# Battery-powered walk-behind plate compactor

**Who needs it, and why**
- Paving and utility crews compact sand, gravel and asphalt in trenches, courtyards and halls, where exhaust fumes and fuel are unwelcome.
- They already own 72 V battery packs and want to use them here.

**Volume and cost**
- 2,000 machines a year.
- Factory cost of €1,900 or less without the pack, including tooling spread over three years.

**Compaction**
- Centrifugal force of 12 to 18 kN at 80 to 105 Hz.
- Flat working strip at least 400 mm wide; the machine works in a 600 mm trench.
- Travels forwards and backwards.

**Handling**
- 85 kg or less without the pack.
- Grip 950 to 1,250 mm above the ground.
- Stowed in a van, it fits a space 750 mm high and 750 mm long.
- Two people can carry it, with up to 400 N at any one handhold.
- A hoist can lift it at one point; proof load 1,800 N.
- The operator may lean on the grip with 400 N, push it forward with 200 N or push it sideways with 150 N.
- Hand-arm vibration at the grip below 5 m/s².
- Controls work with gloves on.

**The battery pack (fixed)**
- 72 V, up to 45 A, 8 kg.
- Its foot slides in a channel 77 mm wide and 13 mm high, under lips 3 mm thick that stand 62 mm apart.
- Three flat contacts, 1.5 mm thick and 24 mm apart.
- The pack stands 140 mm above the lips.
- It must stay in while the machine shakes, and come out only after two separate actions.

**Environment**
- Rain, wet sand, dust and flying stones.

**Design reasoning**

# From the brief to the machine

## What 12 kN at 80 Hz asks for

The force is mass × offset × angular speed squared, so speed is cheaper than mass. I choose a 2.5 kW brushless motor at 4,000 rpm. It draws 2,500 / 72 = 35 A before losses and gives 6 N·m. The pack's 45 A suffices only if motor and controller together reach 2,500 / (72 × 45) = 77 % efficiency, which is to be measured at full load.

The other load cases are:
- 400 N down, 200 N forward and 150 N sideways on the grip
- 400 N on one handhold
- 1,800 N on the hoist point
- the 80 N pack

## Two masses with rubber between them

Whatever sits on the plate shakes with it, so only the exciter and the rock guard at its pulley do. Motor, battery, electronics and handle ride on a deck above four 50 × 30 rubber isolators. Their axes lie across the machine. The bounce shears them, which is their soft direction, while steering compresses them.

| Choice | Option | Outcome |
|---|---|---|
| Drive | Motor coupled 1:1 to the exciter | 4,000 rpm is 67 Hz, below 80; the motor would also shake with the plate |
| | **Belt, 103 to 75 mm pulleys** | 5,493 rpm, 92 Hz; the belt bridges the moving gap |
| Ground plate | Iron casting, 10 mm | 508 × 581 × 10 mm weighs 21 kg and needs a pattern |
| | **Folded steel, 6 mm** | 14 kg for the same area, no special tool |
| Deck | Welded 3 mm steel | 23.6 kg/m², with every seat welded on |
| | **Cast aluminium, 7 mm** | 18.9 kg/m², seats cast in |
| Handle | One piece, laid forward | reaches 1.1 m from its pivot; the limit is 750 mm |
| | **Hinged halfway** | the upper half folds 130° onto the lifting arch |

The cost aim decides the folded plate. It is also why one casting serves both exciter covers, which differ only in their bores.

## The exciter

The shaft carries a half-round weight of 46 mm radius and 102 mm length on a 40 mm core. Its imbalance is 2/3 × (46³ − 20³) × 102 × 7.85·10⁻⁶ = 47.7 kg·mm, less 3.4 for the tapered ends and rounded edges. The force is 0.0443 kg·m × (575.2 rad/s)² = 14.7 kN.

Two NJ 206 roller bearings take 7.3 kN each. The load turns with the shaft and so travels round the outer rings, which therefore get the tighter fit, 0.04 mm against 0.02 mm. The bearings run in splash oil. O-rings seal the covers and a lip seal closes the shaft's exit.

Four M16 bolts hold the housing to two cross bars, 40 × 35 mm, welded to the plate. Each has 23 mm of thread.

## Getting the belt on without a tensioner

The motor's foot has slots: 20 mm forward and 10 mm back. Pulley centres run from 169 to 195 mm about the nominal 186. Slid forward, the motor gives enough slack to wind the belt over its pulley; drawn back, it tightens it. Three M8 bolts clamp it.

The guard's inner half is fixed to the motor and slides with it. The rock guard's wall stands 20 mm from the exciter pulley, so the 13 mm belt passes.

## A handle that steers but does not shake

Each leg is 30 mm square tube, pivoting in rubber bushes between two rubber stops. The grip bar stands in rubber again.

At each hinge a spring drives a pin with a 5° taper 7 mm into the lower plate, which takes out the play. The knob pulls it 9 mm and cannot turn, so nothing parks the pin outside its hole. A ramp welded to the lower plate's front edge, 20 mm long and rising 9 mm, presses the pin back as the handle straightens, until it snaps in.

## Holding the pack, and the heat

The pack slides in over a sprung latch and compresses an ejector by 35 mm. To release it, the operator pushes a button 8 mm and then lifts a lever.

Sealing a housing with an open battery bay is a losing fight. The housing drains instead, and the control board is potted in a cast tray. The tray's 13 fins, 92 × 31 mm, reach through the housing's floor into the open air below. Housing and pack hang on four more rubber mounts.

The lifting arch spans the pack with 169 mm above the lips.

## Pieces, materials and processes at 2,000 a year

| Pieces | Material | Process | What it asks of the shape |
|---|---|---|---|
| Ground plate, gussets, ribs, arch, hinge plates | S355 | laser, brake, weld, powder coat | stock thickness, bend radius at least the thickness |
| Cross bars, lock ramps | S355 | saw; drill and tap the bars | stock section |
| Frame, hangers, legs, grip bar | S235 | saw or laser, bend, weld | one bend radius per tube |
| Deck, exciter housing | A356-T6 | cast, machine | draft, stock on seats |
| Exciter covers | ductile iron | cast, turn | draft, one pattern |
| Eccentric shaft | C45 | forge, turn, mill | drafted weight |
| Pulleys | free-cutting steel | turn, broach | through keyway |
| Lifting grips, controller tray | A380 | die-cast | draft, cored pockets |
| Latch, release lever | 6063-T6 | extrude, saw, drill, mill the lever's slot | one constant profile |
| Housings, guards, dock, knobs | PA6-GF30 | injection mould | walls near 3 mm, cored posts |
| Panel bezel | ASA | injection mould | flat rim for the gasket |
| Boots, bushes, keypad | natural rubber, silicone | compression mould | even walls |

Bought parts include the motor, bearings, AX24 belt, seals, rubber mounts and stops, sealed sockets and fasteners. The motor's slotted foot is special to this machine.

## Order of assembly

1. Weld and coat the base; build the exciter and bolt it to the bars.
2. Fit guard back and pulley to the motor, then set it on the deck.
3. Bolt the frames to the deck. Close dock, board and tie rods between the housing halves, hang them in the frame and add the arch.
4. Lower the deck onto the isolators. Wind on and tension the belt, then close the guard.
5. Add stops, grips and handle; plug in the harness, fill with oil and test.

## Check against the brief

| Target | Verdict |
|---|---|
| 12–18 kN, 80–105 Hz | met by calculation: 14.7 kN, 92 Hz at rated speed |
| Strip 400 mm; 600 mm trench | met: 476 mm flat, 508 mm overall |
| Both directions | to be tested; the motor reverses |
| 85 kg | to be weighed; estimate 77 kg before the catch and the skirt below |
| Grip 950–1,250 mm | met: 1,107 mm to the bar's axis |
| Stowed 750 × 750 mm | met: about 638 high, 665 long |
| Handhold 400 N | to be tested; 400 × 138 / 4 = 13.8 N·m gives about 32 MPa in the grip. Two people on the four grips get 830 / 4 = 208 N a hand if the load is even; each grip's real share is to be weighed |
| Hoist 1,800 N | to be tested by the proof lift; the plain-beam sum gives 263 MPa in the arch, below its 355 MPa yield |
| Grip loads | forward push missed; the others to be tested, see below |
| 5 m/s² | to be tested |
| Gloves | to be tested; keys are 18 mm round or 32 × 22 mm |
| Pack fit; 140 mm height | met: channel, lips and contacts as given; 169 mm free |
| Pack stays in | to be tested |
| Two actions to release | met: button, then lever |
| Rain, dust, stones | to be tested |
| €1,900 | not costed; parts, labour and tooling spread over 6,000 machines must be added up before release; folded plate, shared cover casting and bought mounts serve it |

Weak spots, two of which must still change:
- **Handle stops.** They sit only 42 mm from the pivot. Leaning puts 400 × 506 / (2 × 42) = 2.4 kN on each, before the handle's own weight. The handle gives noticeably, and this is a short overload. Whether rubber and studs bear it is open: it must be checked against the maker's load rating before release, and if that is lower, the stops must grow or move farther from the pivot.
- **Pushing forward** lifts the handle off its rear stops; the machine's own creep must do the driving. A catch must hold the legs on those stops against the 200 N, or the operator falls after the handle; grip vibration is to be measured with it closed. Still to be worked out is a catch that takes 200 × 1,002 = 200 N·m about the pivot, yet lets the legs press deeper into the stops when someone leans on the grip.
- **Arch.** Its top narrows to 44 × 8 mm. As a plain beam, 1,800 × 274 / 4 = 123 N·m gives 263 MPa, below the 355 MPa yield; 6 mm plate would see 464 MPa. The bends have an inside radius of 8 mm. The proof lift is still to be done. At the estimated 830 N weight the plain beam sees about 120 MPa.
- **Lock pins** that could be parked would have to be freed again by hand, and if one forgot, a push would fold the handle. That is why the knobs cannot turn and the ramps let the pins snap in by themselves. Starting the fold takes a hand on each knob; whether one person in gloves manages it is to be tried.
- **The belt guard** is open below, toward the shaking plate. A rubber skirt must close the gap to the rock guard and keep fingers off the belt; its wear is to be tested. Its shape is still to be worked out: it has to clear the turning shaft and follow the guard, which slides with the motor.
- **Belt tension** pulls the deck forward on its isolators, by an estimated 6 mm, still to be measured.

I have not yet drawn the catch and the skirt into the model that follows, and I won't release it until both are in.

design.py (build123d, millimetres) builds the pieces and their assembly, and ends with product, the parts list, where each made piece names the folder of its shop programs. Its other words: bodies: what moves as one, the first standing still; joins: how the copies of a body hold; joints: a tree, each at 0 in the pose drawn; after: joints that move first; holds_by: the pair that keeps a setting, or hand, or load; stops: copies that meet at the end of a range; couples: gears, screws, belts and cables; followers: pushed along until they touch; springs: their two ends; cables: drawn only; order: each copy with the way it comes from, and how far; show: about six seconds of the product at work; carries: the load of its use; yearly: how many are made in a year; spec: the ratings, loads, sizes and flows of such a product. Part 1 of 4:

FILE: design.py
"""Battery-powered plate compactor. x runs across, the front is at -y, the ground is z = 0."""
import functools
import math

from build123d import *


SUB = Mode.SUBTRACT
SIDES = (1, -1)


def sin(angle):
    return math.sin(math.radians(angle))


def cos(angle):
    return math.cos(math.radians(angle))


def tan(angle):
    return math.tan(math.radians(angle))


# Ground plate
PLATE_W, PLATE_T, PLATE_R = 508, 6, 10  # width, thickness, inner bend radius
FLOOR_Y, RAMP_ANGLE, RAMP_L, NOSE_L = 205, 30, 69, 24  # each end turns up twice by RAMP_ANGLE
RAMP_ROOT, RAMP_EAR, NOSE_X = 234, 248, 231  # half widths
LIP_Y, LIP_H = 201, 34
NOSE_HOLE_D, NOSE_HOLE_XS, NOSE_HOLE_AT = 10, (-172, 0, 172), 12
GUSSET_FROM, GUSSET_TO = (251, 201.8), (229, 283)
RIB_X, RIB_H, RIB_TOP_Y, RIB_END_Y = 163, 76, 180, 262
BAR_Y, BAR_W, BAR_H, BAR_L = 80, 40, 35, 2 * RIB_X - PLATE_T
BAR_Z = PLATE_T + BAR_H
MOUNT_Y, MOUNT_Z, MOUNT_D, MOUNT_H = 152, 54, 50, 30  # main isolators
MOUNT_X = RIB_X + PLATE_T / 2 + 2.5  # outside rib and washer

# Deck
DECK_Z, DECK_WALL, DECK_X, DECK_Y = 101, 7, 217, 257
SKIRT_X, SKIRT_Y, SKIRT_Z, BROW_Y, BROW_Z = 240.5, 196, 46, 271, 85  # lower edges of the sides and of the ends
WINDOW_X, WINDOW_Y = 143, (-136, 112)
WELL_X, WELL_Z, WELL_END, MOTOR_PAD, PAD_STOCK = 120, 70, 262, 40, 1.5  # WELL_Z is the milled top of the motor's three pads
LUG_X, LUG_T, LUG_Z, NICHE_R = MOUNT_X + MOUNT_H, 8, 38, 17.5
SPARE_HOLE = (85.5, -241)
GRIP_X, GRIP_Y, GRIP_Z, GRIP_LEAN = 214, 167, 110, 35
GRIP_PITCH, GRIP_L, GRIP_W, GRIP_H, GRIP_SEAT, GRIP_WEB = 138, 162, 24, 45, 35, 6.5
POCKET_X, POCKET_Y, POCKET_FLOOR, POCKET_R, PIVOT_FACE = (179, 232), (-72, 76), 78, 40, 187.5
BLOCK_FRONT, BLOCK_REAR = 117, 135  # tops of the pocket's ends, which back the stops
STOP_D, STOP_H, STOP_AT = 38, 20, 42

# Exciter: 44 kg mm at 5500 rpm give 14.7 kN; it runs in splash oil
EXCITER_Z, EXCITER_X, EXCITER_H = 98, 66, 57  # axis; half length and half height of the housing
COLUMN_X, COLUMN_D, BARREL_D, SEAT_D = 47, 36, 113, 100
SEAT_LEAD, COLUMN_HOLE = (1.5, 30), 19.5  # the O-rings' lead-in: depth, angle
COVER_BOLT, COVER_TAP, FILLER_Y, FILLER_Z, SPIGOT_D = 46, 22, -32, 62, SEAT_D - 0.04
LEVEL_Y, LEVEL_Z = -66, -12  # the lower plug: 80 ml of oil reach its edge and the bearings' lowest rollers, and run out when the machine is tipped forward
FIN_D, FIN_XS = 128, (-25, 0, 25)
COVER_W, COVER_T, SPIGOT_L, HUB_D, HUB_H, COVER_BORE, COVER_FLOOR = 114, 10, 12, 76, 18, 54, 8
RING_D, RING_CORD, RING_GROOVE, RING_AT = 95, 2.5, (96, 3.15), -4.5  # groove: diameter, width; its outer wall
BEARING = (30, 62, 16)  # cylindrical roller bearing NJ 206
BEARING_X, BEARING_FLOAT, TIGHT, SEAT_TIGHT = EXCITER_X - SPIGOT_L, 0.3, 0.02, 0.04  # the load turns in the outer rings, so they sit tighter
SEAL = (25, 40, 7)
WEIGHT_R, WEIGHT_X, CORE_D = 46, 51, 40
SHAFT_D, SHOULDER_X, SHAFT_END, KEY_X, KEY, KEY_DEPTH, KEY_TOP = 18.98, 104, 125.5, 115, (6, 6, 14), 3.5, 12.3  # keyways to DIN 6885

# Drive: cogged belt AX24, in grooves to ISO 4183
MOTOR_X, MOTOR_Y, MOTOR_Z, MOTOR_R, MOTOR_FOOT, MOTOR_PCD = 100, 162, 190, 60, 8, 80
MOTOR_BOLTS, MOTOR_TRAVEL = [(0, 234), (70, 234), (35, 142)], (20, 10)  # the motor slides forward to free the belt, and back to tighten it
MOTOR_SCREWS = [(MOTOR_Y + MOTOR_PCD / 2 * cos(a), MOTOR_Z + MOTOR_PCD / 2 * sin(a)) for a in (90, 210, 330)]
SMALL_PD, LARGE_PD = 75, 103
BELT_W, BELT_H, BELT_PITCH, BELT_ANGLE, GROOVE_DEPTH = 13, 8, 3.3, 34, 12
PULLEY_HUB, PULLEY_RIM, PULLEY_BORE, PULLEY_RECESS = (40, 6), 20, 19, (34, 4)  # hub and recess: diameter, length
BELT_X = SHOULDER_X + PULLEY_HUB[1] + PULLEY_RIM / 2

# Belt guard, seen from the side
WALL, DRAFT = 3, 1  # of the large mouldings
GUARD = [(-105, 103), (226, 103), (226, 230), (166, 268), (-97, 153), (-105, 140)]
GUARD_PANEL = [(-75, 111), (202, 111), (202, 215), (167, 237), (-75, 129)]
GUARD_X, GUARD_BACK, GUARD_DEPTH, GUARD_BEVEL, GUARD_POST, GUARD_R = 106, 6, 42, 11, 26, 7
GUARD_SCREWS = [(-87, 133), (53, 139), (216, 224)]
GUARD_STUB, GUARD_NECK = 8, 10  # the rear post is short, so that the belt goes over the motor's pulley; the cover reaches down to it with a neck
GUARD_BOLT, GUARD_TAB = (162, -70), 4
ROCK_BOLT_X, ROCK_FLOOR, ROCK_CUP, ROCK_DRAINS, ROCK_SPACER = 118, 4, (-19.5, 35.5, -56, 56), (-42, -14, 14, 42), 12

# Frame: square tube
TUBE, TUBE_WALL, TUBE_R = 25, 2, 4
FRAME_X, FRAME_Y, FRAME_Z, FRAME_END, FRAME_LEAN, FRAME_BEND = 163, 242, 380, 258, 25, 65
FOOT_H, FOOT_HOLE, BOOT_H, BOOT_WALL = 22, 2, 27, 3  # the front foot's hole lies FOOT_HOLE behind its middle
FRAME_SLANT = (FRAME_Z - DECK_Z) / cos(FRAME_LEAN)
FRAME_TANGENT = FRAME_BEND * tan((90 - FRAME_LEAN) / 2)
FRAME_KNEE = -FRAME_Y + FRAME_SLANT * sin(FRAME_LEAN)
FRAME_HOLE = (FRAME_KNEE + FRAME_TANGENT - FRAME_BEND * sin((90 - FRAME_LEAN) / 2), FRAME_Z - FRAME_BEND * (1 - cos((90 - FRAME_LEAN) / 2)))
FRAME_UNDER, FRAME_HOLE_D = FRAME_Z - TUBE / 2, 9  # the hole takes a rivet nut M6, for accessories
SHEET, SHEET_R = 5, 6  # thickness and inner bend radius of the frame's and handle's plates
HANGER_X, HANGER_OUT, HANGER_Y, HANGER_LOW, HANGER_WINDOW = 128, 171, (-70, 180), 316, (4, 96, 351, 149)  # window: y, y, z, x
ARCH_T, ARCH_R, ARCH_Y, ARCH_W, ARCH_TOP, ARCH_LOW, ARCH_SHOULDER = 8, 8, 50, 76, 538, 318, 57  # ARCH_R: inner bend radius
ARCH_X = HANGER_X + SHEET + ARCH_T
ARCH_NOTCH, ARCH_BOLT, ARCH_SQUARE, ARCH_HOLE_Z = (60, 42, 16), (19, 334), 8.8, 374
FRONT_AT, FRONT_RIM, FRONT_H, FRONT_FLAT, FRONT_EDGE, FRONT_RECESS = 168, -6, 16, 56, 4, 4
FRONT_HALF = [(36, -65), (63, -85), (138, -85), (148, -56), (148, 56), (138, 85), (63, 85), (36, 65)]
FRONT_PANEL = [(-100, -50), (-16, -50), (57, -15), (100, -15), (100, 50), (-68, 50), (-100, 25)]
FRONT_SCREW, FRONT_TAB = (132, 38), (31, 106)

# Electronics housing, seen from the side
CASE = [(-42, 245), (95, 245), (135, 300), (225, 300), (225, 368), (-10, 368), (-52, 435), (-52, 460), (-67, 460), (-85, 421), (-85, 315)]
CASE_X, CASE_BEVEL, CASE_EDGE, BAY_X = 91, (66, 20), 3, 50  # bevel: where it starts, how deep it ends
CASE_SCREWS = [(-65, 428), (-55, 405), (-55, 367), (-62, 306)]
RODS, ROD_D, ROD_L, BUFFER_D = [(-50, 333), (156, 324)], 14, 2 * CASE_X, 35  # the rods pass through the walls, so that the buffers' studs clamp steel
PORT_AT, PORT_D, PORT_WALL, PORT_THREAD = (100, 293), 20, 2, 15  # a sealed socket in each side, for the motor and for the handle
PLUG_AXIS, PLUG_TAIL, MOTOR_CABLE = -25, 24, 11
DOOR, DOOR_AT, DOOR_SCREW, DOOR_Z = (28, 84, 2), (-70, 42), 34, 365.8

# Controller: the board is potted in a finned tray, whose fins stand out under the housing
SINK, SINK_Y, SINK_Z, SINK_BASE, SINK_RIM, SINK_SKIRT = (2 * (CASE_X - WALL), 114), 37, 262, 5, 12, 250.5
SINK_FIN, SINK_FIN_XS, SINK_OPENING, SINK_SCREWS = (4, 92, 31), range(-66, 67, 11), (140, 96), [(SINK_Y + y, 255.5) for y in (-38, 38)]
BOARD, BOARD_HOLES, PAD_T, POTTING = (166, 104, 1.6), [(x, y) for x in (-78, 78) for y in (-28, 28)], 0.5, 8
SUPPLY_PADS, PHASE_PADS, CAPACITORS = [(-75, -44), (-66, 12)], [(x, -4) for x in (-32, -2, 28)], [(x, -41) for x in range(-36, 65, 20)]
SENSE_PAD, HALL_PADS, PANEL_PADS = (-26, 47), (46, 47), (-72, 47)
BOARD_AT, LEAD_ROOM = (0, SINK_Y, SINK_Z + PAD_T), 2.5  # the tray has pockets this deep under the soldered leads
LEAD_POCKETS = [(11, 11, *at) for at in SUPPLY_PADS + PHASE_PADS] + [(108, 14, 14, CAPACITORS[0][1]), (144, 6, -4, SENSE_PAD[1])]  # length, width, x, y

# Battery bay; the rails' sizes are the pack maker's own
DOCK_Y, DOCK_X, DOCK_FLOOR, DOCK_SHOULDER, DOCK_TOP = (-10, 220.5), 38.5, 345, 358, 363.9
RAIL, RAIL_X, RAIL_YS, RAIL_SCREW, RAIL_LEAD = (18, 54, 3), 40, (30, 140), (4.8, 17), (2, 20)  # lead-in: height, angle
BLADE_XS, BLADE_Y, BLADE_T, BLADE_TAIL, BLADE_BOSS, BLADE_HOLE = (-24, 0, 24), 6, 1.5, (10, 20), 10, 15  # the terminal's screw, just under the floor's boss, keeps each blade in
EJECT_X, EJECT_Y, EJECT_Z, EJECT_TRAVEL, EJECT_NOSE, EJECT_YOKE = 12, -14.4, 351.7, 35, (12, 9.4, 42.5), (41, 12.6)  # nose: outside, bore, length
HOLDER_Y, HOLDER_SCREW, HOLDER_PIN, EJECT_FLOOR = EJECT_Y - WALL - EJECT_TRAVEL, 25, (5.6, 38), 2
EJECT_SPRING = dict(wire=0.9, outer=8, active_coils=36, free_length=105, fitted_length=EJECT_Y + EJECT_NOSE[2] - EJECT_FLOOR - HOLDER_Y)
LATCH_AT, LATCH_W, LATCH_PIN, LATCH_HEEL = (197.5, 339), 40, 4, (9, -11)
LATCH = [(-23, -1), (-9, -1), (-4, -5), (3, -7), LATCH_HEEL, (11, -8), (4.5, -3), (4, 4), (-2, 5), (-19, 12), (-21, 12), (-23, 4.5)]
WELL_FROM, WELL_FLOOR, LATCH_SPRING_Y, LATCH_SPRING = 171, 320, 182.5, dict(wire=1, outer=7.5, active_coils=9, free_length=27, fitted_length=21)
LOCK_BAR_Z, LOCK_BAR_T, LOCK_BAR_SCREW, LOCK_BAR_HOLE, LOCK_BAR_END = 338, 4, (30, 212), 241, 255
LEVER_AT, LEVER_END, LEVER_TOP = (192, 324.5), 66, 1
LEVER = [(-4, -2), (-2, -4), (10, -4), (12, -4.5), (30, -4.5), (30, -11), (LEVER_END, -11), (LEVER_END, LEVER_TOP), (34, LEVER_TOP), (26, 3.5), (6, 3.5), (3, 4.5), (-2, 4.5), (-4, 2)]
LEVER_STOP = (LOCK_BAR_END - LEVER_AT[0], LOCK_BAR_Z - LEVER_AT[1])
LEVER_SWING = math.degrees(math.atan2(LEVER_STOP[1], LEVER_STOP[0]) - math.asin(LEVER_TOP / math.hypot(*LEVER_STOP)))  # until the tail meets the lock bar
BUTTON_D, BUTTON_Y, BUTTON_Z, BUTTON_TRAVEL, BUTTON_PIN = 8, (53, 75), -5, 8, (4, 20, 58)  # the lock-off, from the lever's pin; its own pin: diameter, length, y
BUTTON_SPRING = dict(wire=0.7, outer=7, active_coils=10, free_length=24, fitted_length=19)

# Handle: z runs along it from the pivot, y points to its back
PIVOT_Z, HANDLE_X, HANDLE_LEAN, HANDLE_FORWARD, LEG = 105, 211, 35, 50, 30
EYE_D, EYE_BORE, EYE_L, BUSH_FLANGE, SLEEVE_D, SLEEVE_WALL = 45, 37, 34, 4, 18, 2.5
LEG_FROM, LEG_NOTCH, LEG_TO, HINGE_AT, LOCK_AT, UPPER_FROM, UPPER_NOTCH, TOP_AT = 17, 480, 530, 565, 626, 654, 699, 992
HINGE_T, HINGE_IN, HINGE_OUT, FOLD = 10, -1, 1.5, 130.3  # the plates' facing sides, from the tube's middle
HINGE_BUSH, HINGE_PLAY = (20, 26, 1), 0.5  # outside, flange, its thickness
LEG_GROMMETS, UPPER_GROMMET, GROMMET_HOLE, HARNESS_EXIT, CLIP_AT = (130, 420), 739, 20, 983, 591
LEG_DRAIN = (6, 30)  # diameter, z
LOCK_TRAVEL, LOCK_NOSE, LOCK_TAPER, LOCK_HEAD, LOCK_STEM, LOCK_CROSS = 9, (8, 9.5), 5, (11.95, 11), (7, 52), 42  # diameter, reach
BARREL_SPIGOT, BARREL_PLAY, BARREL, BARREL_BORES = 16, 0.06, (20, 54), [(12, LOCK_HEAD[1] + LOCK_TRAVEL), (10.2, 31), (7.2, 54)]
LOCK_LEAD = (11.4, 1.5)  # the back of the pin's head, which clears the reamer's run-out in the barrel: diameter, length
BARREL_SLOT = (4, 14.5)  # the knob's pin stays in the slot over its whole travel, so that the knob cannot turn and park
LOCK_RAMP = (20, 20, 1)  # length, width, thickness of the thin end, which lies beyond the reach of the released pin
LOCK_SPRING = dict(wire=1, outer=9.6, active_coils=6, free_length=25, fitted_length=BARREL_BORES[1][1] - LOCK_HEAD[1])
KNOB_HALF, KNOB_Z, KNOB_WALL = [(14, -31), (24, -19), (24, 19), (14, 31)], (24, 39, 56, 59), 2.5
KNOB_WING, KNOB_RIB = 13.5, (1.8, 11.5, 28)  # half thickness; the ribs that guide it on the barrel: thickness, y, lower edge
CROSS, CROSS_AT, REST_SCREW = (450, 74), 876, (56, -7)
SOCKET_D, SOCKET_BORE, SOCKET_H, SOCKET_PIN, SOCKET_FOOT, SOCKET_BUSH = 38, 30, 39, 14, (40, 4), (37, 3)
BAR_D, BAR_WALL, BAR_BEND, BAR_FROM, BAR_TOP, BAR_REACH = 25, 2, 45, 999, 1111, 160
BAR_HOLE = 12  # the socket's pin stands free in it, so that only rubber touches the bar
SOCKET_AT = TOP_AT + SHEET
PANEL_Y, PANEL_WALL, BEZEL, TRAY, PANEL_WINDOW, PANEL_SCREW = 2, 2.5, (252, 85, 12), (240, 80, 25), (215.5, 59.5), (102, 24)
PANEL_SOCKET = (-44, 0)  # under the panel's board
GASKET_T, GASKET_FITTED, GASKET_W = 1.5, 1, 7  # foam under the bezel
TRAY_SEAT = -5  # of the screws' heads
KEYS = [(-66, 18, 18), (-22, 32, 22), (22, 32, 22), (66, 18, 18)]  # neutral, direction, speed, arm: x, length, width
PANEL_BOARD, PANEL_BOARD_Z, PANEL_HOLES = (180, 56, 1.6), 1, [(x, y) for x in (-46, 46) for y in (-22.5, 22.5)]
LAMPS = [(x, 23) for x, _, _ in KEYS[1:]]  # reverse, fast, armed


# Shapes that many pieces are built from

def box(x0, x1, y0, y1):
    return [(x0, y0), (x1, y0), (x1, y1), (x0, y1)]


def centred(length, width, x=0, y=0):
    return box(x - length / 2, x + length / 2, y - width / 2, y + width / 2)


def whole(half):
    """An outline from its right half, which is listed from the bottom up."""
    return half + [(-x, y) for x, y in reversed(half)]


def corners(x, y):
    return [(i * x, j * y) for i in SIDES for j in SIDES]


def clipped(length, width, cut):
    x, y = length / 2, width / 2
    return whole([(x - cut, -y), (x, cut - y), (x, y - cut), (x - cut, y)])


def inset(outline, by):
    """A counter-clockwise outline with its edges moved inward, by one size or by one for each edge."""
    edges = []
    for p, q, d in zip(outline, outline[1:] + outline[:1], by if isinstance(by, list) else [by] * len(outline)):
        a, b = (p[1] - q[1]) / math.dist(p, q), (q[0] - p[0]) / math.dist(p, q)
        edges.append((a, b, a * p[0] + b * p[1] + d))
    return [((c * e - b * f) / (a * e - b * d), (a * f - c * d) / (a * e - b * d)) for (a, b, c), (d, e, f) in zip(edges[-1:] + edges, edges)]


def lofted(*rings):
    return Solid.make_loft([Wire.make_polygon(ring) for ring in rings], ruled=True)


def stack(outline, *levels):
    """A faceted body through levels (z, inset of the outline)."""
    return lofted(*[[(x, y, z) for x, y in inset(outline, by)] for z, by in levels])


def drafted(outline, z0, z1, draft=DRAFT):
    """The outline at z0, narrowing toward z1."""
    return stack(outline, (z0, 0), (z1, abs(z1 - z0) * tan(draft)))


def prism(outline, z0, z1, plane=Plane.XY):
    with BuildPart() as body:
        with BuildSketch(plane.offset(z0)):
            Polygon(*outline, align=None)
        extrude(amount=z1 - z0, dir=plane.z_dir)
    return body.solid()


def turned(profile, angle=360):
    """Points (diameter, z), revolved about z."""
    with BuildPart() as body:
        with BuildSketch(Plane.XZ):
            Polygon(*[(d / 2, z) for d, z in profile], align=None)
        revolve(axis=Axis.Z, revolution_arc=angle)
    return body.solid()


def peg(d, z0, z1, at=(0, 0), draft=0):
    """A round of diameter d at z0, narrowing toward z1."""
    return Pos(*at) * turned([(0, z0), (d, z0), (d - 2 * abs(z1 - z0) * tan(draft), z1), (0, z1)])


def place(origin, z_dir=(0, 0, 1), x_dir=None):
    return Plane(origin=origin, z_dir=z_dir, x_dir=x_dir).location


def across(x, y, z, side=1):
    """A place whose z axis points across the machine, to that side."""
    return place((side * x, y, z), (side, 0, 0), (0, 1, 0))


def flat(sketch, thickness):
    with BuildPart() as plate:
        add(sketch)
        extrude(amount=thickness)
    return plate.part


def ring(outside, bore, length):
    return turned([(bore, 0), (outside, 0), (outside, length), (bore, length)])


def square_tube(size, plane=Plane.XY):
    with BuildSketch() as section:
        RectangleRounded(size, size, TUBE_R)
        RectangleRounded(size - 2 * TUBE_WALL, size - 2 * TUBE_WALL, TUBE_R - TUBE_WALL, mode=SUB)
    return plane * section.face()


# Ground plate

def ramp_plane(bends, run):
    """The rear end's underside after one or two bends and a run up the ramp; y points up the slope."""
    out = PLATE_R + PLATE_T
    y, z = FLOOR_Y + out * sin(bends * RAMP_ANGLE), out * (1 - cos(bends * RAMP_ANGLE))
    return Plane((0, y + run * cos(RAMP_ANGLE), z + run * sin(RAMP_ANGLE))).rotated((bends * RAMP_ANGLE, 0, 0))


def bend(start, half_width, angle):
    """The ground plate's bend that starts at the x axis of this plane."""
    edge = Face(Wire.make_polygon([start.from_local_coords((x, 0, z)) for x, z in box(-half_width, half_width, 0, PLATE_T)]))
    return Solid.revolve(edge, angle, Axis(start.from_local_coords((0, 0, PLATE_R + PLATE_T)), start.x_dir))


FLOOR_X = PLATE_W / 2 - PLATE_R - PLATE_T
RAMP_HALF = [(RAMP_ROOT, 0), (RAMP_ROOT, 1), (RAMP_EAR, 4), (NOSE_X, RAMP_L - 2), (NOSE_X, RAMP_L)]
RAMP, NOSE = ramp_plane(1, 0), ramp_plane(2, RAMP_L)
RAMP_INSIDE = [tuple(p.from_local_coords((0, y, PLATE_T)))[1:] for p, y in ((RAMP, 0), (RAMP, RAMP_L), (NOSE, 0), (NOSE, NOSE_L))]

def make_ground_plate():
    with BuildPart() as plate:
        add(prism(centred(2 * FLOOR_X, 2 * FLOOR_Y), 0, PLATE_T))
        add(bend(Plane((0, FLOOR_Y, 0)), RAMP_ROOT, RAMP_ANGLE))
        add(prism(whole(RAMP_HALF), 0, PLATE_T, RAMP))
        add(bend(ramp_plane(1, RAMP_L), NOSE_X, RAMP_ANGLE))
        add(prism(box(-NOSE_X, NOSE_X, 0, NOSE_L), 0, PLATE_T, NOSE))
        add([NOSE * peg(NOSE_HOLE_D, 0, PLATE_T, (x, NOSE_HOLE_AT)) for x in NOSE_HOLE_XS], mode=SUB)
        add(bend(Plane((FLOOR_X, 0, 0), x_dir=(0, -1, 0)), LIP_Y, 90))
        add(prism(box(PLATE_W / 2 - PLATE_T, PLATE_W / 2, -LIP_Y, LIP_Y), PLATE_R + PLATE_T, LIP_H))
        add(Rot(0, 0, 180) * plate.part)
    return plate.part


GUSSET_SLANT = math.degrees(math.atan2(GUSSET_FROM[0] - GUSSET_TO[0], GUSSET_TO[1] - GUSSET_FROM[1]))


def gusset_outline():
    seat = [((y - GUSSET_FROM[1] - PLATE_T / 2 * sin(GUSSET_SLANT)) / cos(GUSSET_SLANT), z) for y, z in RAMP_INSIDE]
    with BuildSketch() as outline:
        Polygon((0, seat[0][1]), *seat[:3], ((seat[2][0] + 3 * seat[3][0]) / 4, (seat[2][1] + 3 * seat[3][1]) / 4), (0, LIP_H), align=None)
    return outline.sketch


def make_gusset():
    return flat(gusset_outline(), PLATE_T)

def rib_outline():
    y, z = RAMP_INSIDE[0]
    end = z + (RIB_END_Y - y) * tan(RAMP_ANGLE)
    with BuildSketch() as outline:
        Polygon(*whole([(FLOOR_Y, PLATE_T), (y, z), (RIB_END_Y, end), (RIB_END_Y, end + PLATE_T), (RIB_TOP_Y, RIB_H)]), align=None)
        with Locations((MOUNT_Y, MOUNT_Z), (-MOUNT_Y, MOUNT_Z)):
            Circle(11 / 2, mode=SUB)
    return outline.sketch


def make_rib():
    return flat(rib_outline(), PLATE_T)


BAR_TAPS = [(COLUMN_X, 16), (-COLUMN_X, 16), (ROCK_BOLT_X, 8)]


def make_cross_bar():
    with BuildPart() as bar:
        add(prism(centred(BAR_L, BAR_W), 0, BAR_H))
        add([peg(d, 0, BAR_H, (x, 0)) for x, d in BAR_TAPS], mode=SUB)
    return bar.part


# Deck

def grip_place(side, y):
    return Location((side * GRIP_X, y, GRIP_Z), (0, side * GRIP_LEAN, 0))


def stop_place(side, lean):
    """The seat of the rubber stop that the handle meets at this lean (backward is positive)."""
    way = math.copysign(1, lean)
    return Location((side * HANDLE_X, 0, PIVOT_Z), (-lean, 0, 0)) * place((0, way * (LEG / 2 + STOP_H), STOP_AT), (0, -way, 0))


STOP_PLACES = [stop_place(s, lean) for s in SIDES for lean in (HANDLE_LEAN, -HANDLE_FORWARD)]
GRIP_BOLTS = [grip_place(s, j * GRIP_Y + k * GRIP_PITCH / 2) for s in SIDES for j in SIDES for k in SIDES]
FRAME_BOLTS = [(s * FRAME_X, y) for s in SIDES for y in (FOOT_HOLE - FRAME_Y, FRAME_Y)]
# place of the mouth, diameter, depth, tapped
DECK_HOLES = ([(p, 8, 26, True) for p in GRIP_BOLTS] + [(p, 8, depth, True) for p, depth in zip(STOP_PLACES, (14.5, 21) * 2)]
              + [(Pos(x, y, WELL_Z), 8, 21, True) for x, y in MOTOR_BOLTS] + [(Pos(*GUARD_BOLT, DECK_Z), 8, 17, True)]
              + [(across(PIVOT_FACE, 0, PIVOT_Z, s), 12, 27, True) for s in SIDES]
              + [(across(LUG_X + LUG_T, j * MOUNT_Y, MOUNT_Z, s), 11, LUG_T + 1, False) for s in SIDES for j in SIDES]
              + [(Pos(x, y, DECK_Z), 11, DECK_WALL + 1, False) for x, y in FRAME_BOLTS]
              + [(Pos(s * SPARE_HOLE[0], SPARE_HOLE[1], DECK_Z), 8.5, DECK_WALL + 1, False) for s in SIDES])
DECK_UNDERSIDE = whole([(400, 0), (400, BROW_Z), (BROW_Y, BROW_Z), (SKIRT_Y, SKIRT_Z)])


def both_sides(*solids):
    return [s for solid in solids for s in (solid, solid.mirror(Plane.YZ))]


def deck_hull(wall):
    slopes = [(BROW_Y - DECK_Y) / (DECK_Z - BROW_Z), (SKIRT_X - DECK_X) / (DECK_Z - SKIRT_Z)] * 2
    return stack(centred(2 * DECK_X, 2 * DECK_Y), *[(z, [wall * math.hypot(1, k) - k * (DECK_Z - z) for k in slopes]) for z in (SKIRT_Z - wall, DECK_Z - wall)])


def deck_scoops(wall):
    """Room for the fingers under the grips."""
    return both_sides(*[stack(centred(60 + wall, 108 + 2 * wall, 259.5 - wall * 0.21, j * GRIP_Y), (72 - wall, 0), (DECK_Z + 1, [-5, 0, -5, -30 - wall])) for j in SIDES])


def deck_pocket(wall):
    """The V in which a leg swings between its stops."""
    def seat(lean, z):
        way, p = math.copysign(1, lean), stop_place(1, lean).position
        return (p.Y + (z - p.Z) * tan(lean) + way * wall / cos(lean), z)
    low, high = POCKET_FLOOR - wall / 2, 140 if not wall else DECK_Z
    vee = [seat(-HANDLE_FORWARD, high), seat(-HANDLE_FORWARD, low), seat(HANDLE_LEAN, low), seat(HANDLE_LEAN, high)]
    with BuildPart() as pocket:
        add(prism(vee, 170, 260, Plane.YZ))
        fillet(pocket.edges().filter_by(Axis.X).group_by(Axis.Z)[0], POCKET_R + wall / 2)
        add(stack(box(PIVOT_FACE - 1.5 - wall / 2, 270, -150, 150), (low - 1, 0), (high + 1, -2)), mode=Mode.INTERSECT)
    return pocket.part


def deck_lugs():
    """The isolators' lugs as cast, each with two ribs to the skirt."""
    lugs = []
    for y in (MOUNT_Y, -MOUNT_Y):
        lugs.append(stack(box(LUG_X - 0.8, LUG_X + LUG_T + 0.8, y - 27, y + 27), (LUG_Z, 0), (DECK_Z, [-2, -1.2] * 2)))
        lugs += [stack(box(LUG_X + 3, 222, y + j - 3, y + j + 3), (SKIRT_Z, [0.6, 12, 0.6, 0]), (SKIRT_Z + 16, 0), (DECK_Z, -1)) for j in (-23.5, 23.5)]
    return both_sides(*lugs)


# Milled seats, as the cutter's paths: x, y, half the run, z of its tip
CUTTER = 14
LUG_CUTS = [(x, j * MOUNT_Y, run, z) for j in SIDES for x, run, z in ((LUG_X - CUTTER / 2, 30, MOUNT_Z + MOUNT_D / 2 + 1), (LUG_X + LUG_T + CUTTER / 2, 12, MOUNT_Z + 13))]
PIVOT_CUT = (PIVOT_FACE + CUTTER / 2, 0, 17, PIVOT_Z - 14)
GATE_CUT = (WINDOW_X + 5 - CUTTER / 2, 0, 40, DECK_Z - DECK_WALL - 0.5)  # it also lets the belt past the pulley's bolt


def seat_cut(x, y, run, z, way):
    with BuildPart() as cut:
        with BuildSketch(Plane.XY.offset(z)):
            with Locations((x, y), (-x, y)):
                SlotCenterToCenter(2 * run, CUTTER, rotation=90)
        extrude(amount=50 * way)
    return cut.part


def deck_niches():
    """Arches in the skirt, for the spanner at the isolators' bolts."""
    with BuildPart() as niche:
        with BuildSketch(Plane.YZ.offset(LUG_X + LUG_T + 16)):
            with Locations((MOUNT_Y, MOUNT_Z), (-MOUNT_Y, MOUNT_Z)):
                Circle(NICHE_R)
                Polygon(*whole([(NICHE_R + 0.8, -16), (NICHE_R * cos(3), NICHE_R * sin(3))]), align=None)
        extrude(amount=30)
    return both_sides(*niche.solids())


def deck_well():
    """The motor stands in it."""
    return stack(box(-WELL_X, WELL_X, 100, 300), (WELL_Z - 1, 0), (DECK_Z, [0, WELL_X - WINDOW_X] * 2))


def deck_window():
    return stack(box(-WINDOW_X, WINDOW_X, *WINDOW_Y), (DECK_Z - DECK_WALL, 0), (DECK_Z, -0.3))


def deck_tub():
    return stack(box(-WELL_X - 3, WELL_X + 3, WINDOW_Y[1] + 1.5, WELL_END), (WELL_Z - DECK_WALL, 0), (DECK_Z - DECK_WALL, [-1.5, -23, -1.5, -23]))


@functools.cache
def deck_room():
    with BuildPart() as room:
        add(deck_hull(DECK_WALL))
        add(deck_scoops(DECK_WALL) + both_sides(deck_pocket(12)) + deck_lugs(), mode=SUB)
    return room.part


@functools.cache
def deck_casting():
    boss = [(x * GRIP_W / 2, y * 14, 0) for x, y in box(-1, 1, -1, 1)]
    with BuildPart() as deck:
        add(deck_hull(0))
        add(deck_scoops(0), mode=SUB)
        for p in GRIP_BOLTS[:4]:
            add(both_sides(lofted([(p * Pos(c)).position for c in boss], [(x, p.position.Y + y, 71) for x, y in box(178, 226, -15, 15)])))
        block = drafted(box(*POCKET_X, *POCKET_Y), 66, BLOCK_REAR, 2)
        block &= prism([(-90, 60), (90, 60), (90, BLOCK_REAR), (60, BLOCK_REAR), (22, BLOCK_FRONT), (-90, BLOCK_FRONT)], 150, 250, Plane.YZ)
        add(both_sides(block))
        add(both_sides(deck_pocket(0)), mode=SUB)
        add(both_sides(stack(box(151, PIVOT_FACE + 1.8, -17, 17), (POCKET_FLOOR - 2, 0), (118, [3, 0.8, 3, 3]))))
        add(deck_room(), mode=SUB)
        add([lug & prism(centred(600, 600), 0, 70) for lug in deck_lugs()])
        add([prism(DECK_UNDERSIDE, x, 1.6 * x, Plane.YZ) & prism(centred(600, 800), 0, 200) - prism(centred(600, 2 * SKIRT_Y), 0, 200) for x in (160, -160)]
            + [prism(centred(320, 800), 0, 200) & prism(DECK_UNDERSIDE, -160, 160, Plane.YZ)], mode=SUB)
        add(deck_niches(), mode=SUB)
        add(deck_window(), mode=SUB)
        add(deck_tub())
        add(deck_well(), mode=SUB)
        add([peg(MOTOR_PAD, WELL_Z - 1, WELL_Z + PAD_STOCK, at, 20) for at in MOTOR_BOLTS])
        add([peg(22, WELL_Z - 1, WELL_Z - 18, at, 4) for at in MOTOR_BOLTS] + [peg(22, DECK_Z - 1, DECK_Z - 14, GUARD_BOLT, 4)])
    return deck.part


def make_deck():
    with BuildPart() as deck:
        add(deck_casting())
        add([peg(MOTOR_PAD, WELL_Z, WELL_Z + PAD_STOCK, at) for at in MOTOR_BOLTS], mode=SUB)
        add([p * peg(d, 0, -depth) for p, d, depth, _ in DECK_HOLES] + [seat_cut(*cut, 1) for cut in (PIVOT_CUT, GATE_CUT)] + [seat_cut(*cut, -1) for cut in LUG_CUTS], mode=SUB)
    return deck.part


def grip_gap():
    return prism(whole([(GRIP_PITCH / 2 - 9.5, 0), (GRIP_PITCH / 2 - 10.5, 25), (GRIP_PITCH / 2 - 13.5, 28)]), -40, 40, Plane.YZ)


def make_lifting_grip():
    with BuildPart() as grip:
        add(stack(clipped(GRIP_W, GRIP_L, 5.5), (0, 0), (GRIP_H - 2, 1.2), (GRIP_H, 2.5)))
        add(grip_gap(), mode=SUB)
        for y in (GRIP_PITCH / 2, -GRIP_PITCH / 2):
            add([peg(15.2, GRIP_H, GRIP_SEAT, (0, y), 4), peg(14.5, 0, GRIP_SEAT - GRIP_WEB, (0, y), 2), peg(9.4, GRIP_SEAT - GRIP_WEB, GRIP_SEAT, (0, y), 2)], mode=SUB)
        add([drafted(clipped(15, 16.5, 2), GRIP_H, GRIP_H - 13.5, 3.5).moved(Pos(0, 20 * (k - 2.5))) for k in range(6)], mode=SUB)
    return grip.part


# Exciter

def drum(d, half_length):
    """A round about x whose flanks run out to the parting at 5 degrees."""
    with BuildPart() as body:
        with BuildSketch(Plane.YZ):
            Circle(d / 2)
            Polygon(*whole([(d / 2 * cos(5), -d / 2 * sin(5)), (d / 2 / cos(5), 0), (d / 2 * cos(5), d / 2 * sin(5))]), align=None)
        extrude(amount=half_length, both=True)
    return body.part


@functools.cache
def exciter_casting(stock=0):
    """Without the bore; stock lies on the end faces, the feet, the bolts' seats and the plugs' seats."""
    x, h = EXCITER_X + stock, EXCITER_H + stock
    with BuildPart() as housing:
        add(drafted(box(COLUMN_X - 1, EXCITER_X + 3, -BAR_Y, BAR_Y), 0, h, 1))
        add([peg(COLUMN_D, 0, h, (COLUMN_X, y), 2) for y in (BAR_Y, -BAR_Y)])
        add([peg(COLUMN_HOLE, h, 0, (COLUMN_X, y), 1) for y in (BAR_Y, -BAR_Y)], mode=SUB)
        mirror(about=Plane.XY)
        mirror(about=Plane.YZ)
        add(drum(BARREL_D, COLUMN_X + 1))
        add([stack(centred(8, 150, x), (-70, 2.2), (0, 0), (70, 2.2)) & drum(FIN_D, COLUMN_X) for x in FIN_XS])
        add(peg(26, 30, FILLER_Z + stock, (0, FILLER_Y), 3))
        add(drafted(box(-13, 13, LEVEL_Y - 3, -30), 0, LEVEL_Z - 13, 2))
        if not stock:
            add(prism(centred(2 * x, 300), -100, 100), mode=Mode.INTERSECT)
            add(prism(box(-14, 14, LEVEL_Y - 4, LEVEL_Y), -h, 0), mode=SUB)
    return housing.part


PLUGS = [Pos(0, FILLER_Y, FILLER_Z), place((0, LEVEL_Y, LEVEL_Z), (0, -1, 0))]


def make_exciter_housing():
    deep, lead = SEAT_LEAD
    with BuildPart() as housing:
        add(exciter_casting())
        add(Plane.YZ * peg(SEAT_D, -EXCITER_X, EXCITER_X), mode=SUB)
        add([across(EXCITER_X, 0, 0, s) * peg(SEAT_D + 2 * deep * tan(lead), 0, -deep, draft=lead) for s in SIDES], mode=SUB)
        add([across(EXCITER_X, *at, s) * peg(10, 0, -COVER_TAP) for s in SIDES for at in corners(COVER_BOLT, COVER_BOLT)], mode=SUB)
        add([p * peg(12, 0, -34) for p in PLUGS], mode=SUB)
    return housing.part


def cover_flange(z):
    """From the parting at its outer face to z."""
    with BuildPart() as flange:
        with BuildSketch(Plane.XY.offset(COVER_T)):
            RectangleRounded(COVER_W, COVER_W, COVER_W / 2 - COVER_BOLT)
        extrude(amount=z - COVER_T, taper=2)
    return flange.part


def cover_bores(drive):
    """Diameter and floor of each step, from the inside."""
    seat = BEARING[2] - SPIGOT_L
    return [(BEARING[1] - SEAT_TIGHT, seat), (COVER_BORE + 2, COVER_FLOOR), (SEAL[1], COVER_FLOOR + 7.5), (28, HUB_H)] if drive else [(BEARING[1] - SEAT_TIGHT, seat + BEARING_FLOAT)]


def cover_pocket(z0):
    pocket = peg(COVER_BORE - 2, COVER_FLOOR, z0, draft=-3)
    return pocket.fillet(3, pocket.edges().group_by(Axis.Z)[-1])


def make_cover(drive):
    with BuildPart() as cover:
        add(cover_flange(0))
        add(turned([(0, -SPIGOT_L), (SEAT_D - 2, -SPIGOT_L), (SPIGOT_D, 1 - SPIGOT_L), (SPIGOT_D, 0), (HUB_D, 0), (HUB_D, HUB_H - 1), (HUB_D - 2, HUB_H), (0, HUB_H)]))
        add(Pos(0, 0, RING_AT - RING_GROOVE[1]) * ring(SEAT_D, *RING_GROOVE), mode=SUB)
        add([cover_pocket(-SPIGOT_L)] + [peg(d, -SPIGOT_L, z) for d, z in cover_bores(drive)], mode=SUB)
        add([peg(11, 0, COVER_T, at) for at in corners(COVER_BOLT, COVER_BOLT)], mode=SUB)
    return cover.part


def make_drive_cover():
    return make_cover(True)


def make_end_cover():
    return make_cover(False)


def eccentric_weight():
    with BuildPart() as weight:
        add(turned([(0, -WEIGHT_X), (2 * WEIGHT_R, -WEIGHT_X), (2 * WEIGHT_R, WEIGHT_X), (0, WEIGHT_X)], -180))
        add(prism(whole([(WEIGHT_X - 50 * tan(7), -50), (WEIGHT_X, 0)]), -50, 50, Plane((0, 0, 0), (0, 0, 1), (-1, 0, 0))), mode=Mode.INTERSECT)
        fillet(weight.edges().filter_by(GeomType.LINE, reverse=True), 3)
    return weight.part


def keyway():
    with BuildPart() as slot:
        with BuildSketch(Plane((0, SHAFT_D / 2 - KEY_DEPTH, KEY_X), (0, 0, 1), (0, 1, 0))):
            SlotOverall(KEY[2], KEY[0])
        extrude(amount=KEY[1])
    return slot.part


JOURNAL_END = BEARING_X + BEARING[2]
END_TAP = 18  # depth of the M8 thread for the pulley's bolt


def make_eccentric_shaft():
    d = BEARING[0] + TIGHT
    with BuildPart() as shaft:
        add(turned([(0, -JOURNAL_END), (d - 2, -JOURNAL_END), (d, 1 - JOURNAL_END), (d, -BEARING_X), (CORE_D, -BEARING_X), (CORE_D, BEARING_X), (d, BEARING_X), (d, JOURNAL_END - 1),
                    (d - 2, JOURNAL_END), (SEAL[0], JOURNAL_END), (SEAL[0], SHOULDER_X - 2), (SEAL[0] - 1.5, SHOULDER_X), (SHAFT_D, SHOULDER_X), (SHAFT_D, SHAFT_END - 0.5), (SHAFT_D - 1, SHAFT_END), (0, SHAFT_END)]))
        add(eccentric_weight())
        add([keyway(), peg(8, SHAFT_END, SHAFT_END - END_TAP)], mode=SUB)
    return shaft.part


PULLEY_L = PULLEY_HUB[1] + PULLEY_RIM


def make_pulley(pitch_d):
    d, mid, low = pitch_d + 2 * BELT_PITCH, PULLEY_L - PULLEY_RIM / 2, BELT_W / 2 - GROOVE_DEPTH * tan(BELT_ANGLE / 2)
    with BuildPart() as pulley:
        add(turned([(PULLEY_BORE, 0), (PULLEY_HUB[0], 0), PULLEY_HUB, (d, PULLEY_HUB[1]), (d, mid - BELT_W / 2), (d - 2 * GROOVE_DEPTH, mid - low), (d - 2 * GROOVE_DEPTH, mid + low),
                    (d, mid + BELT_W / 2), (d, PULLEY_L), (PULLEY_RECESS[0], PULLEY_L), (PULLEY_RECESS[0], PULLEY_L - PULLEY_RECESS[1]), (PULLEY_BORE, PULLEY_L - PULLEY_RECESS[1])]))
        add(prism(box(0, KEY_TOP, -KEY[0] / 2, KEY[0] / 2), 0, PULLEY_L), mode=SUB)
    return pulley.part


def make_exciter_pulley():
    return make_pulley(SMALL_PD)


def make_motor_pulley():
    return make_pulley(LARGE_PD)


def make_rock_guard():
    """Its outer wall stands 20 from the pulley, so that the belt passes; the floor drains."""
    with BuildPart() as guard:
        add(drafted(clipped(42, 2 * BAR_Y + 30, 6), 0, ROCK_FLOOR, 2))
        add(drafted(box(*ROCK_CUP), 0, 50))
        add(drafted(inset(box(*ROCK_CUP), 3.6), ROCK_FLOOR, 51, -DRAFT), mode=SUB)
        add(prism([(-20, 51), (-14, 36), (14, 36), (38, 22), (60, 22), (60, 51)], -40, 40, Plane.YZ), mode=SUB)
        add(prism([(20, 51), (23, 36), (40, 36), (40, 51)], -60, 60, Plane.XZ), mode=SUB)
        add([drafted(centred(40, 7, 8, y), ROCK_FLOOR, 0, 3) for y in ROCK_DRAINS], mode=SUB)
        add([peg(ROCK_SPACER + 0.2, 0, ROCK_FLOOR, (0, y)) for y in (BAR_Y, -BAR_Y)], mode=SUB)
    return guard.part


# Belt guard: x and y are the machine's y and z, z runs outward from the seam

def guard_body(wall):
    """The cover's outside, or its room, which is open below."""
    def level(z, by, low):
        return (z, [low] + [by] * (len(GUARD) - 1))
    knee, top = GUARD_DEPTH - GUARD_BEVEL - 0.4 * wall, GUARD_DEPTH - wall
    with BuildPart() as body:
        add(stack(GUARD, *[level(z, by + wall, z * tan(DRAFT) - wall) for z, by in ((0, 0), (knee, knee * tan(DRAFT)), (top, knee * tan(DRAFT) + top - knee))]))
        fillet([e for e in body.edges() if e.center().Z > 1 and e.center().Y > GUARD[0][1] + 2], GUARD_R - wall)
        add(stack(GUARD_PANEL, (top - 2, 2 - 0.4 * wall), (top, -0.4 * wall)), mode=SUB)
    return body.part


def guard_slot():
    with BuildPart() as slot:
        with BuildSketch(Plane((GUARD_BOLT[1] - 4.5, DECK_Z, GUARD_BOLT[0] - GUARD_X), (1, 0, 0), (0, 1, 0))):
            SlotOverall(38, 9)
        extrude(amount=GUARD_TAB)
    return slot.part


GUARD_SKIRT = [(-105, 93), (-88, 93), (-88, 93 + WALL), (-105 + WALL, 93 + WALL), (-105 + WALL, 106), (-105, 106)]

def make_guard_cover():
    y, rear = GUARD_BOLT[1], GUARD_SCREWS[-1]
    with BuildPart() as cover:
        add(guard_body(0))
        add(guard_body(WALL), mode=SUB)
        add([peg(15.5, GUARD_POST, GUARD_DEPTH, at, -DRAFT) & guard_body(0) for at in GUARD_SCREWS])
        add([s for at in GUARD_SCREWS for s in (peg(10, GUARD_POST + WALL, GUARD_DEPTH, at, -DRAFT), peg(5.2, GUARD_POST, GUARD_DEPTH, at))], mode=SUB)
        add(peg(GUARD_NECK, GUARD_POST, GUARD_STUB, rear, DRAFT))
        add(drafted(box(rear[0], GUARD[1][0] - WALL / 2, rear[1] - 1.2, rear[1] + 1.2), GUARD_POST, GUARD_STUB))  # a rib ties the neck to the wall
        add(peg(5.6, GUARD_STUB, GUARD_POST, rear, 0.5), mode=SUB)
        add(stack(GUARD_SKIRT, (0, 0), (30, [0.5, 0.5, -0.5, -0.5, 0, 30 * tan(DRAFT)])))
        foot = [(y - 23, GUARD_DEPTH - WALL), (y + 30, GUARD_DEPTH - WALL), (y + 29, 63), (y + 22, 70), (y - 22, 70), (y - 29, 63), (y - 29, 48), (y - 23, GUARD_DEPTH)]
        add(lofted([(x, DECK_Z, z) for x, z in foot], [(x, DECK_Z + GUARD_TAB - (z - 47) * tan(0.6), z) for x, z in foot]))
        add(guard_slot(), mode=SUB)
    return cover.part


def guard_back_body(wall):
    with BuildPart() as body:
        add(stack(GUARD, (0, [-wall] + [wall] * 5), (wall - GUARD_BACK, [0.2 - wall] + [0.2 + wall] * 5)))
        fillet([e for e in body.edges() if e.length < 2 * GUARD_BACK and e.center().Y > GUARD[0][1] + 2], GUARD_R - wall)
    return body.part


GUARD_NOTCH = whole([(34, 100), (28, 120), (14, 130)])  # for the exciter's shaft
GUARD_SHELF = box(135, GUARD[1][0] - GUARD_BEVEL, GUARD[0][1] + 0.1, GUARD[0][1] + 0.1 + WALL)  # keeps fingers from the motor's pulley

def make_guard_back():
    posts = list(zip(GUARD_SCREWS, (GUARD_POST, GUARD_POST, GUARD_STUB)))
    with BuildPart() as back:
        add(guard_back_body(0))
        add(guard_back_body(WALL), mode=SUB)
        add(drafted(GUARD_SHELF, WALL - GUARD_BACK, GUARD_DEPTH - WALL - 3, 0.6))
        add([peg(11, WALL - GUARD_BACK, top, at, DRAFT) for at, top in posts])
        add([peg(4, top, -GUARD_BACK, at, 0.5) for at, top in posts], mode=SUB)
        add([drafted(GUARD_NOTCH, 0, -GUARD_BACK), peg(46, 0, -GUARD_BACK, (MOTOR_Y, MOTOR_Z), DRAFT)] + [peg(6.6, 0, -GUARD_BACK, at) for at in MOTOR_SCREWS], mode=SUB)
    return back.part


# Frame

FRONT_LEG = Location((0, -FRAME_Y, DECK_Z), (-FRAME_LEAN, 0, 0))


def make_frame_hoop():
    """From the top of the front foot, in the machine's own directions."""
    with BuildPart() as hoop:
        with BuildLine(Plane.YZ):
            FilletPolyline((FOOT_H * sin(FRAME_LEAN) - FRAME_Y, DECK_Z + FOOT_H * cos(FRAME_LEAN)), (FRAME_KNEE, FRAME_Z), (FRAME_END, FRAME_Z), radius=FRAME_BEND)
        sweep(square_tube(TUBE, Plane(FRONT_LEG).offset(FOOT_H)))
        add(Plane.YZ * peg(FRAME_HOLE_D, -TUBE, TUBE, FRAME_HOLE), mode=SUB)
    return hoop.part


POST_L, FOOT_TAP = FRAME_UNDER - DECK_Z - FOOT_H, 17


def make_frame_post():
    with BuildPart() as post:
        extrude(square_tube(TUBE), POST_L)
    return post.part


def slope(z, lean):
    return Plane((0, 0, z)).rotated((lean, 0, 0))


def foot_bar(size, radius, z0, z1):
    with BuildPart() as bar:
        with BuildSketch(Plane.XY.offset(z0)):
            RectangleRounded(size, size, radius)
        extrude(amount=z1 - z0)
    return bar.part


def make_foot(lean):
    with BuildPart() as foot:
        add(foot_bar(TUBE, TUBE_R, -10, FOOT_H))
        split(bisect_by=slope(0, lean))
        add(slope(0, lean) * peg(10, 0, FOOT_TAP if lean else FOOT_H, (0, FOOT_HOLE if lean else 0)), mode=SUB)
    return foot.part


def make_front_foot():
    return make_foot(FRAME_LEAN)


def make_rear_foot():
    return make_foot(0)


def make_boot(lean):
    """It covers the foot's weld, and stands clear of the deck so that the foot bears."""
    def section(z, wall):
        return Wire([e for e in (foot_bar(TUBE + 2 * wall, TUBE_R + wall, -20, 50) & Face.make_rect(99, 99, slope(z, lean))).edges()])
    with BuildPart() as boot:
        add(Solid.make_loft([section(0.5, BOOT_WALL), section(BOOT_H - 4, BOOT_WALL), section(BOOT_H, 1)], ruled=True))
        add(foot_bar(TUBE - 1.4, TUBE_R - 0.7, -20, 50), mode=SUB)
    return boot.part


def make_front_boot():
    return make_boot(FRAME_LEAN)


def make_rear_boot():
    return make_boot(0)


HANGER_BEND = FRAME_UNDER - SHEET - SHEET_R  # where the upright leg ends


def hanger_leg():
    (y0, y1), (lobe_y, lobe_z) = HANGER_Y, RODS[1]
    with BuildSketch() as leg:
        Polygon((y0, HANGER_LOW), (lobe_y - 28, HANGER_LOW), (lobe_y - 16, lobe_z - 19), (y1, lobe_z - 19), (y1, HANGER_BEND), (y0, HANGER_BEND), align=None)
        fillet(leg.vertices().filter_by(lambda v: v.Y < lobe_z), 14)
        with Locations(*RODS, *[(ARCH_Y + j * ARCH_BOLT[0], ARCH_BOLT[1]) for j in SIDES]):
            Circle(9 / 2, mode=SUB)
    return leg.sketch


def make_right_hanger():
    inner = HANGER_X + SHEET + SHEET_R
    y0, y1, z, x = HANGER_WINDOW
    with BuildPart() as hanger:
        add(Plane.YZ.offset(HANGER_X) * flat(hanger_leg(), SHEET))
        edge = hanger.faces().sort_by(Axis.Z)[-1]
        revolve(edge, Axis((inner, 0, HANGER_BEND), (0, 1, 0)), 90)
        add(prism(box(inner, HANGER_OUT, *HANGER_Y), FRAME_UNDER - SHEET, FRAME_UNDER))
        add(prism(box(HANGER_X, x, y0, y1), z, FRAME_UNDER), mode=SUB)
    return hanger.part


def make_left_hanger():
    return make_right_hanger().mirror(Plane.YZ)


def front_tab_outline():
    with BuildSketch() as tab:
        Polygon(*box(0, FRONT_TAB[0], -FRONT_TAB[1] / 2, FRONT_TAB[1] / 2), align=None)
        fillet(tab.vertices().group_by(Axis.X)[-1], 6)
        with Locations([(FRAME_X - TUBE / 2 - FRONT_SCREW[0], j * FRONT_SCREW[1]) for j in SIDES]):
            Circle(7 / 2, mode=SUB)
    return tab.sketch


def make_front_tab():
    return flat(front_tab_outline(), SHEET)


def make_lifting_arch():
    """Its top at z = 0."""
    def hood(by):
        with BuildSketch(Plane.XZ) as side:
            Polygon(*inset(whole([(ARCH_X, ARCH_LOW - ARCH_TOP - by), (ARCH_X, -ARCH_SHOULDER), (ARCH_X - ARCH_SHOULDER, 0)]), by), align=None)
            fillet(side.vertices().filter_by(lambda v: v.Z > -100 and v.Y > -100), ARCH_R + ARCH_T - by)
        return side.sketch
    wide, narrow, deep = ARCH_NOTCH
    with BuildPart() as arch:
        extrude(hood(0) - hood(ARCH_T), ARCH_W / 2, both=True)
        add([prism(whole([(narrow, j * (ARCH_W / 2 - deep)), (wide, j * ARCH_W / 2)]), -ARCH_T, 0) for j in SIDES], mode=SUB)
        add([prism(centred(ARCH_SQUARE, ARCH_SQUARE, j * ARCH_BOLT[0], ARCH_BOLT[1] - ARCH_TOP), -ARCH_X, ARCH_X, Plane.YZ) for j in SIDES], mode=SUB)
        add(Plane.YZ * peg(6, -ARCH_X, ARCH_X, (0, ARCH_HOLE_Z - ARCH_TOP)), mode=SUB)
    return arch.part


@functools.cache
def front_body(wall):
    top, edge = FRONT_H - wall, FRONT_HALF[5][1]
    with BuildPart() as body:
        add(stack(whole(FRONT_HALF), (0, wall), (top, wall + top * tan(2))))
        add(prism(whole([(edge, 0), (edge, FRONT_EDGE - 1.08 * wall), (FRONT_FLAT - 0.2 * wall, top)]), -160, 160, Plane.YZ), mode=Mode.INTERSECT)
        add(stack(FRONT_PANEL, (top - FRONT_RECESS, FRONT_RECESS - 0.4 * wall), (top, -0.4 * wall)), mode=SUB)
    return body.part


def make_front_plate():
    with BuildPart() as plate:
        add(front_body(0))
        add(front_body(WALL), mode=SUB)
        add([peg(11, 0, FRONT_H - WALL, at, -DRAFT) for at in corners(*FRONT_SCREW)])
        add([peg(4.6, 0, FRONT_H - WALL, at, 0.5) for at in corners(*FRONT_SCREW)], mode=SUB)
        add(drafted(box(56, 100, -50, -19), FRONT_H, FRONT_H + 0.8, 30))
    return plate.part


# Electronics housing: x and y are the machine's y and z, z runs outward from the seam

@functools.cache
def case_body(wall):
    top, edge = CASE_X - wall, CASE_EDGE - 0.6 * wall
    with BuildPart() as body:
        add(stack(CASE, (0, wall), (top - edge, wall + (top - edge) * tan(DRAFT)), (top, [wall + (top - edge) * tan(DRAFT) + edge * k for k in (1, 1, 1, 1, 1, 1, 0.1, 1, 0.1, 0.1, 0.1)])))
        for p, q in (CASE[-2:], (CASE[-1], CASE[0])):  # the bevels of the front and of the chin
            out = Vector(q[1] - p[1], p[0] - q[0]).normalized()
            bevel = Plane(Vector(*p, CASE_BEVEL[0]) - out * CASE_BEVEL[0] * tan(DRAFT), z_dir=out * (CASE_X - CASE_BEVEL[0]) + Vector(0, 0, CASE_BEVEL[1]))
            split(bisect_by=bevel.offset(-wall), keep=Keep.BOTTOM)
    return body.part


def case_openings():
    """For the battery dock and for the heat sink's fins. The housing drains under the tray's skirt; its board is potted and its battery terminals are greased."""
    return [drafted(box(DOCK_Y[0] + 2, 240, 308, 380), 0, BAY_X), drafted(centred(SINK_OPENING[1] + 2, 20, SINK_Y, CASE[0][1]), 0, SINK_OPENING[0] / 2)]
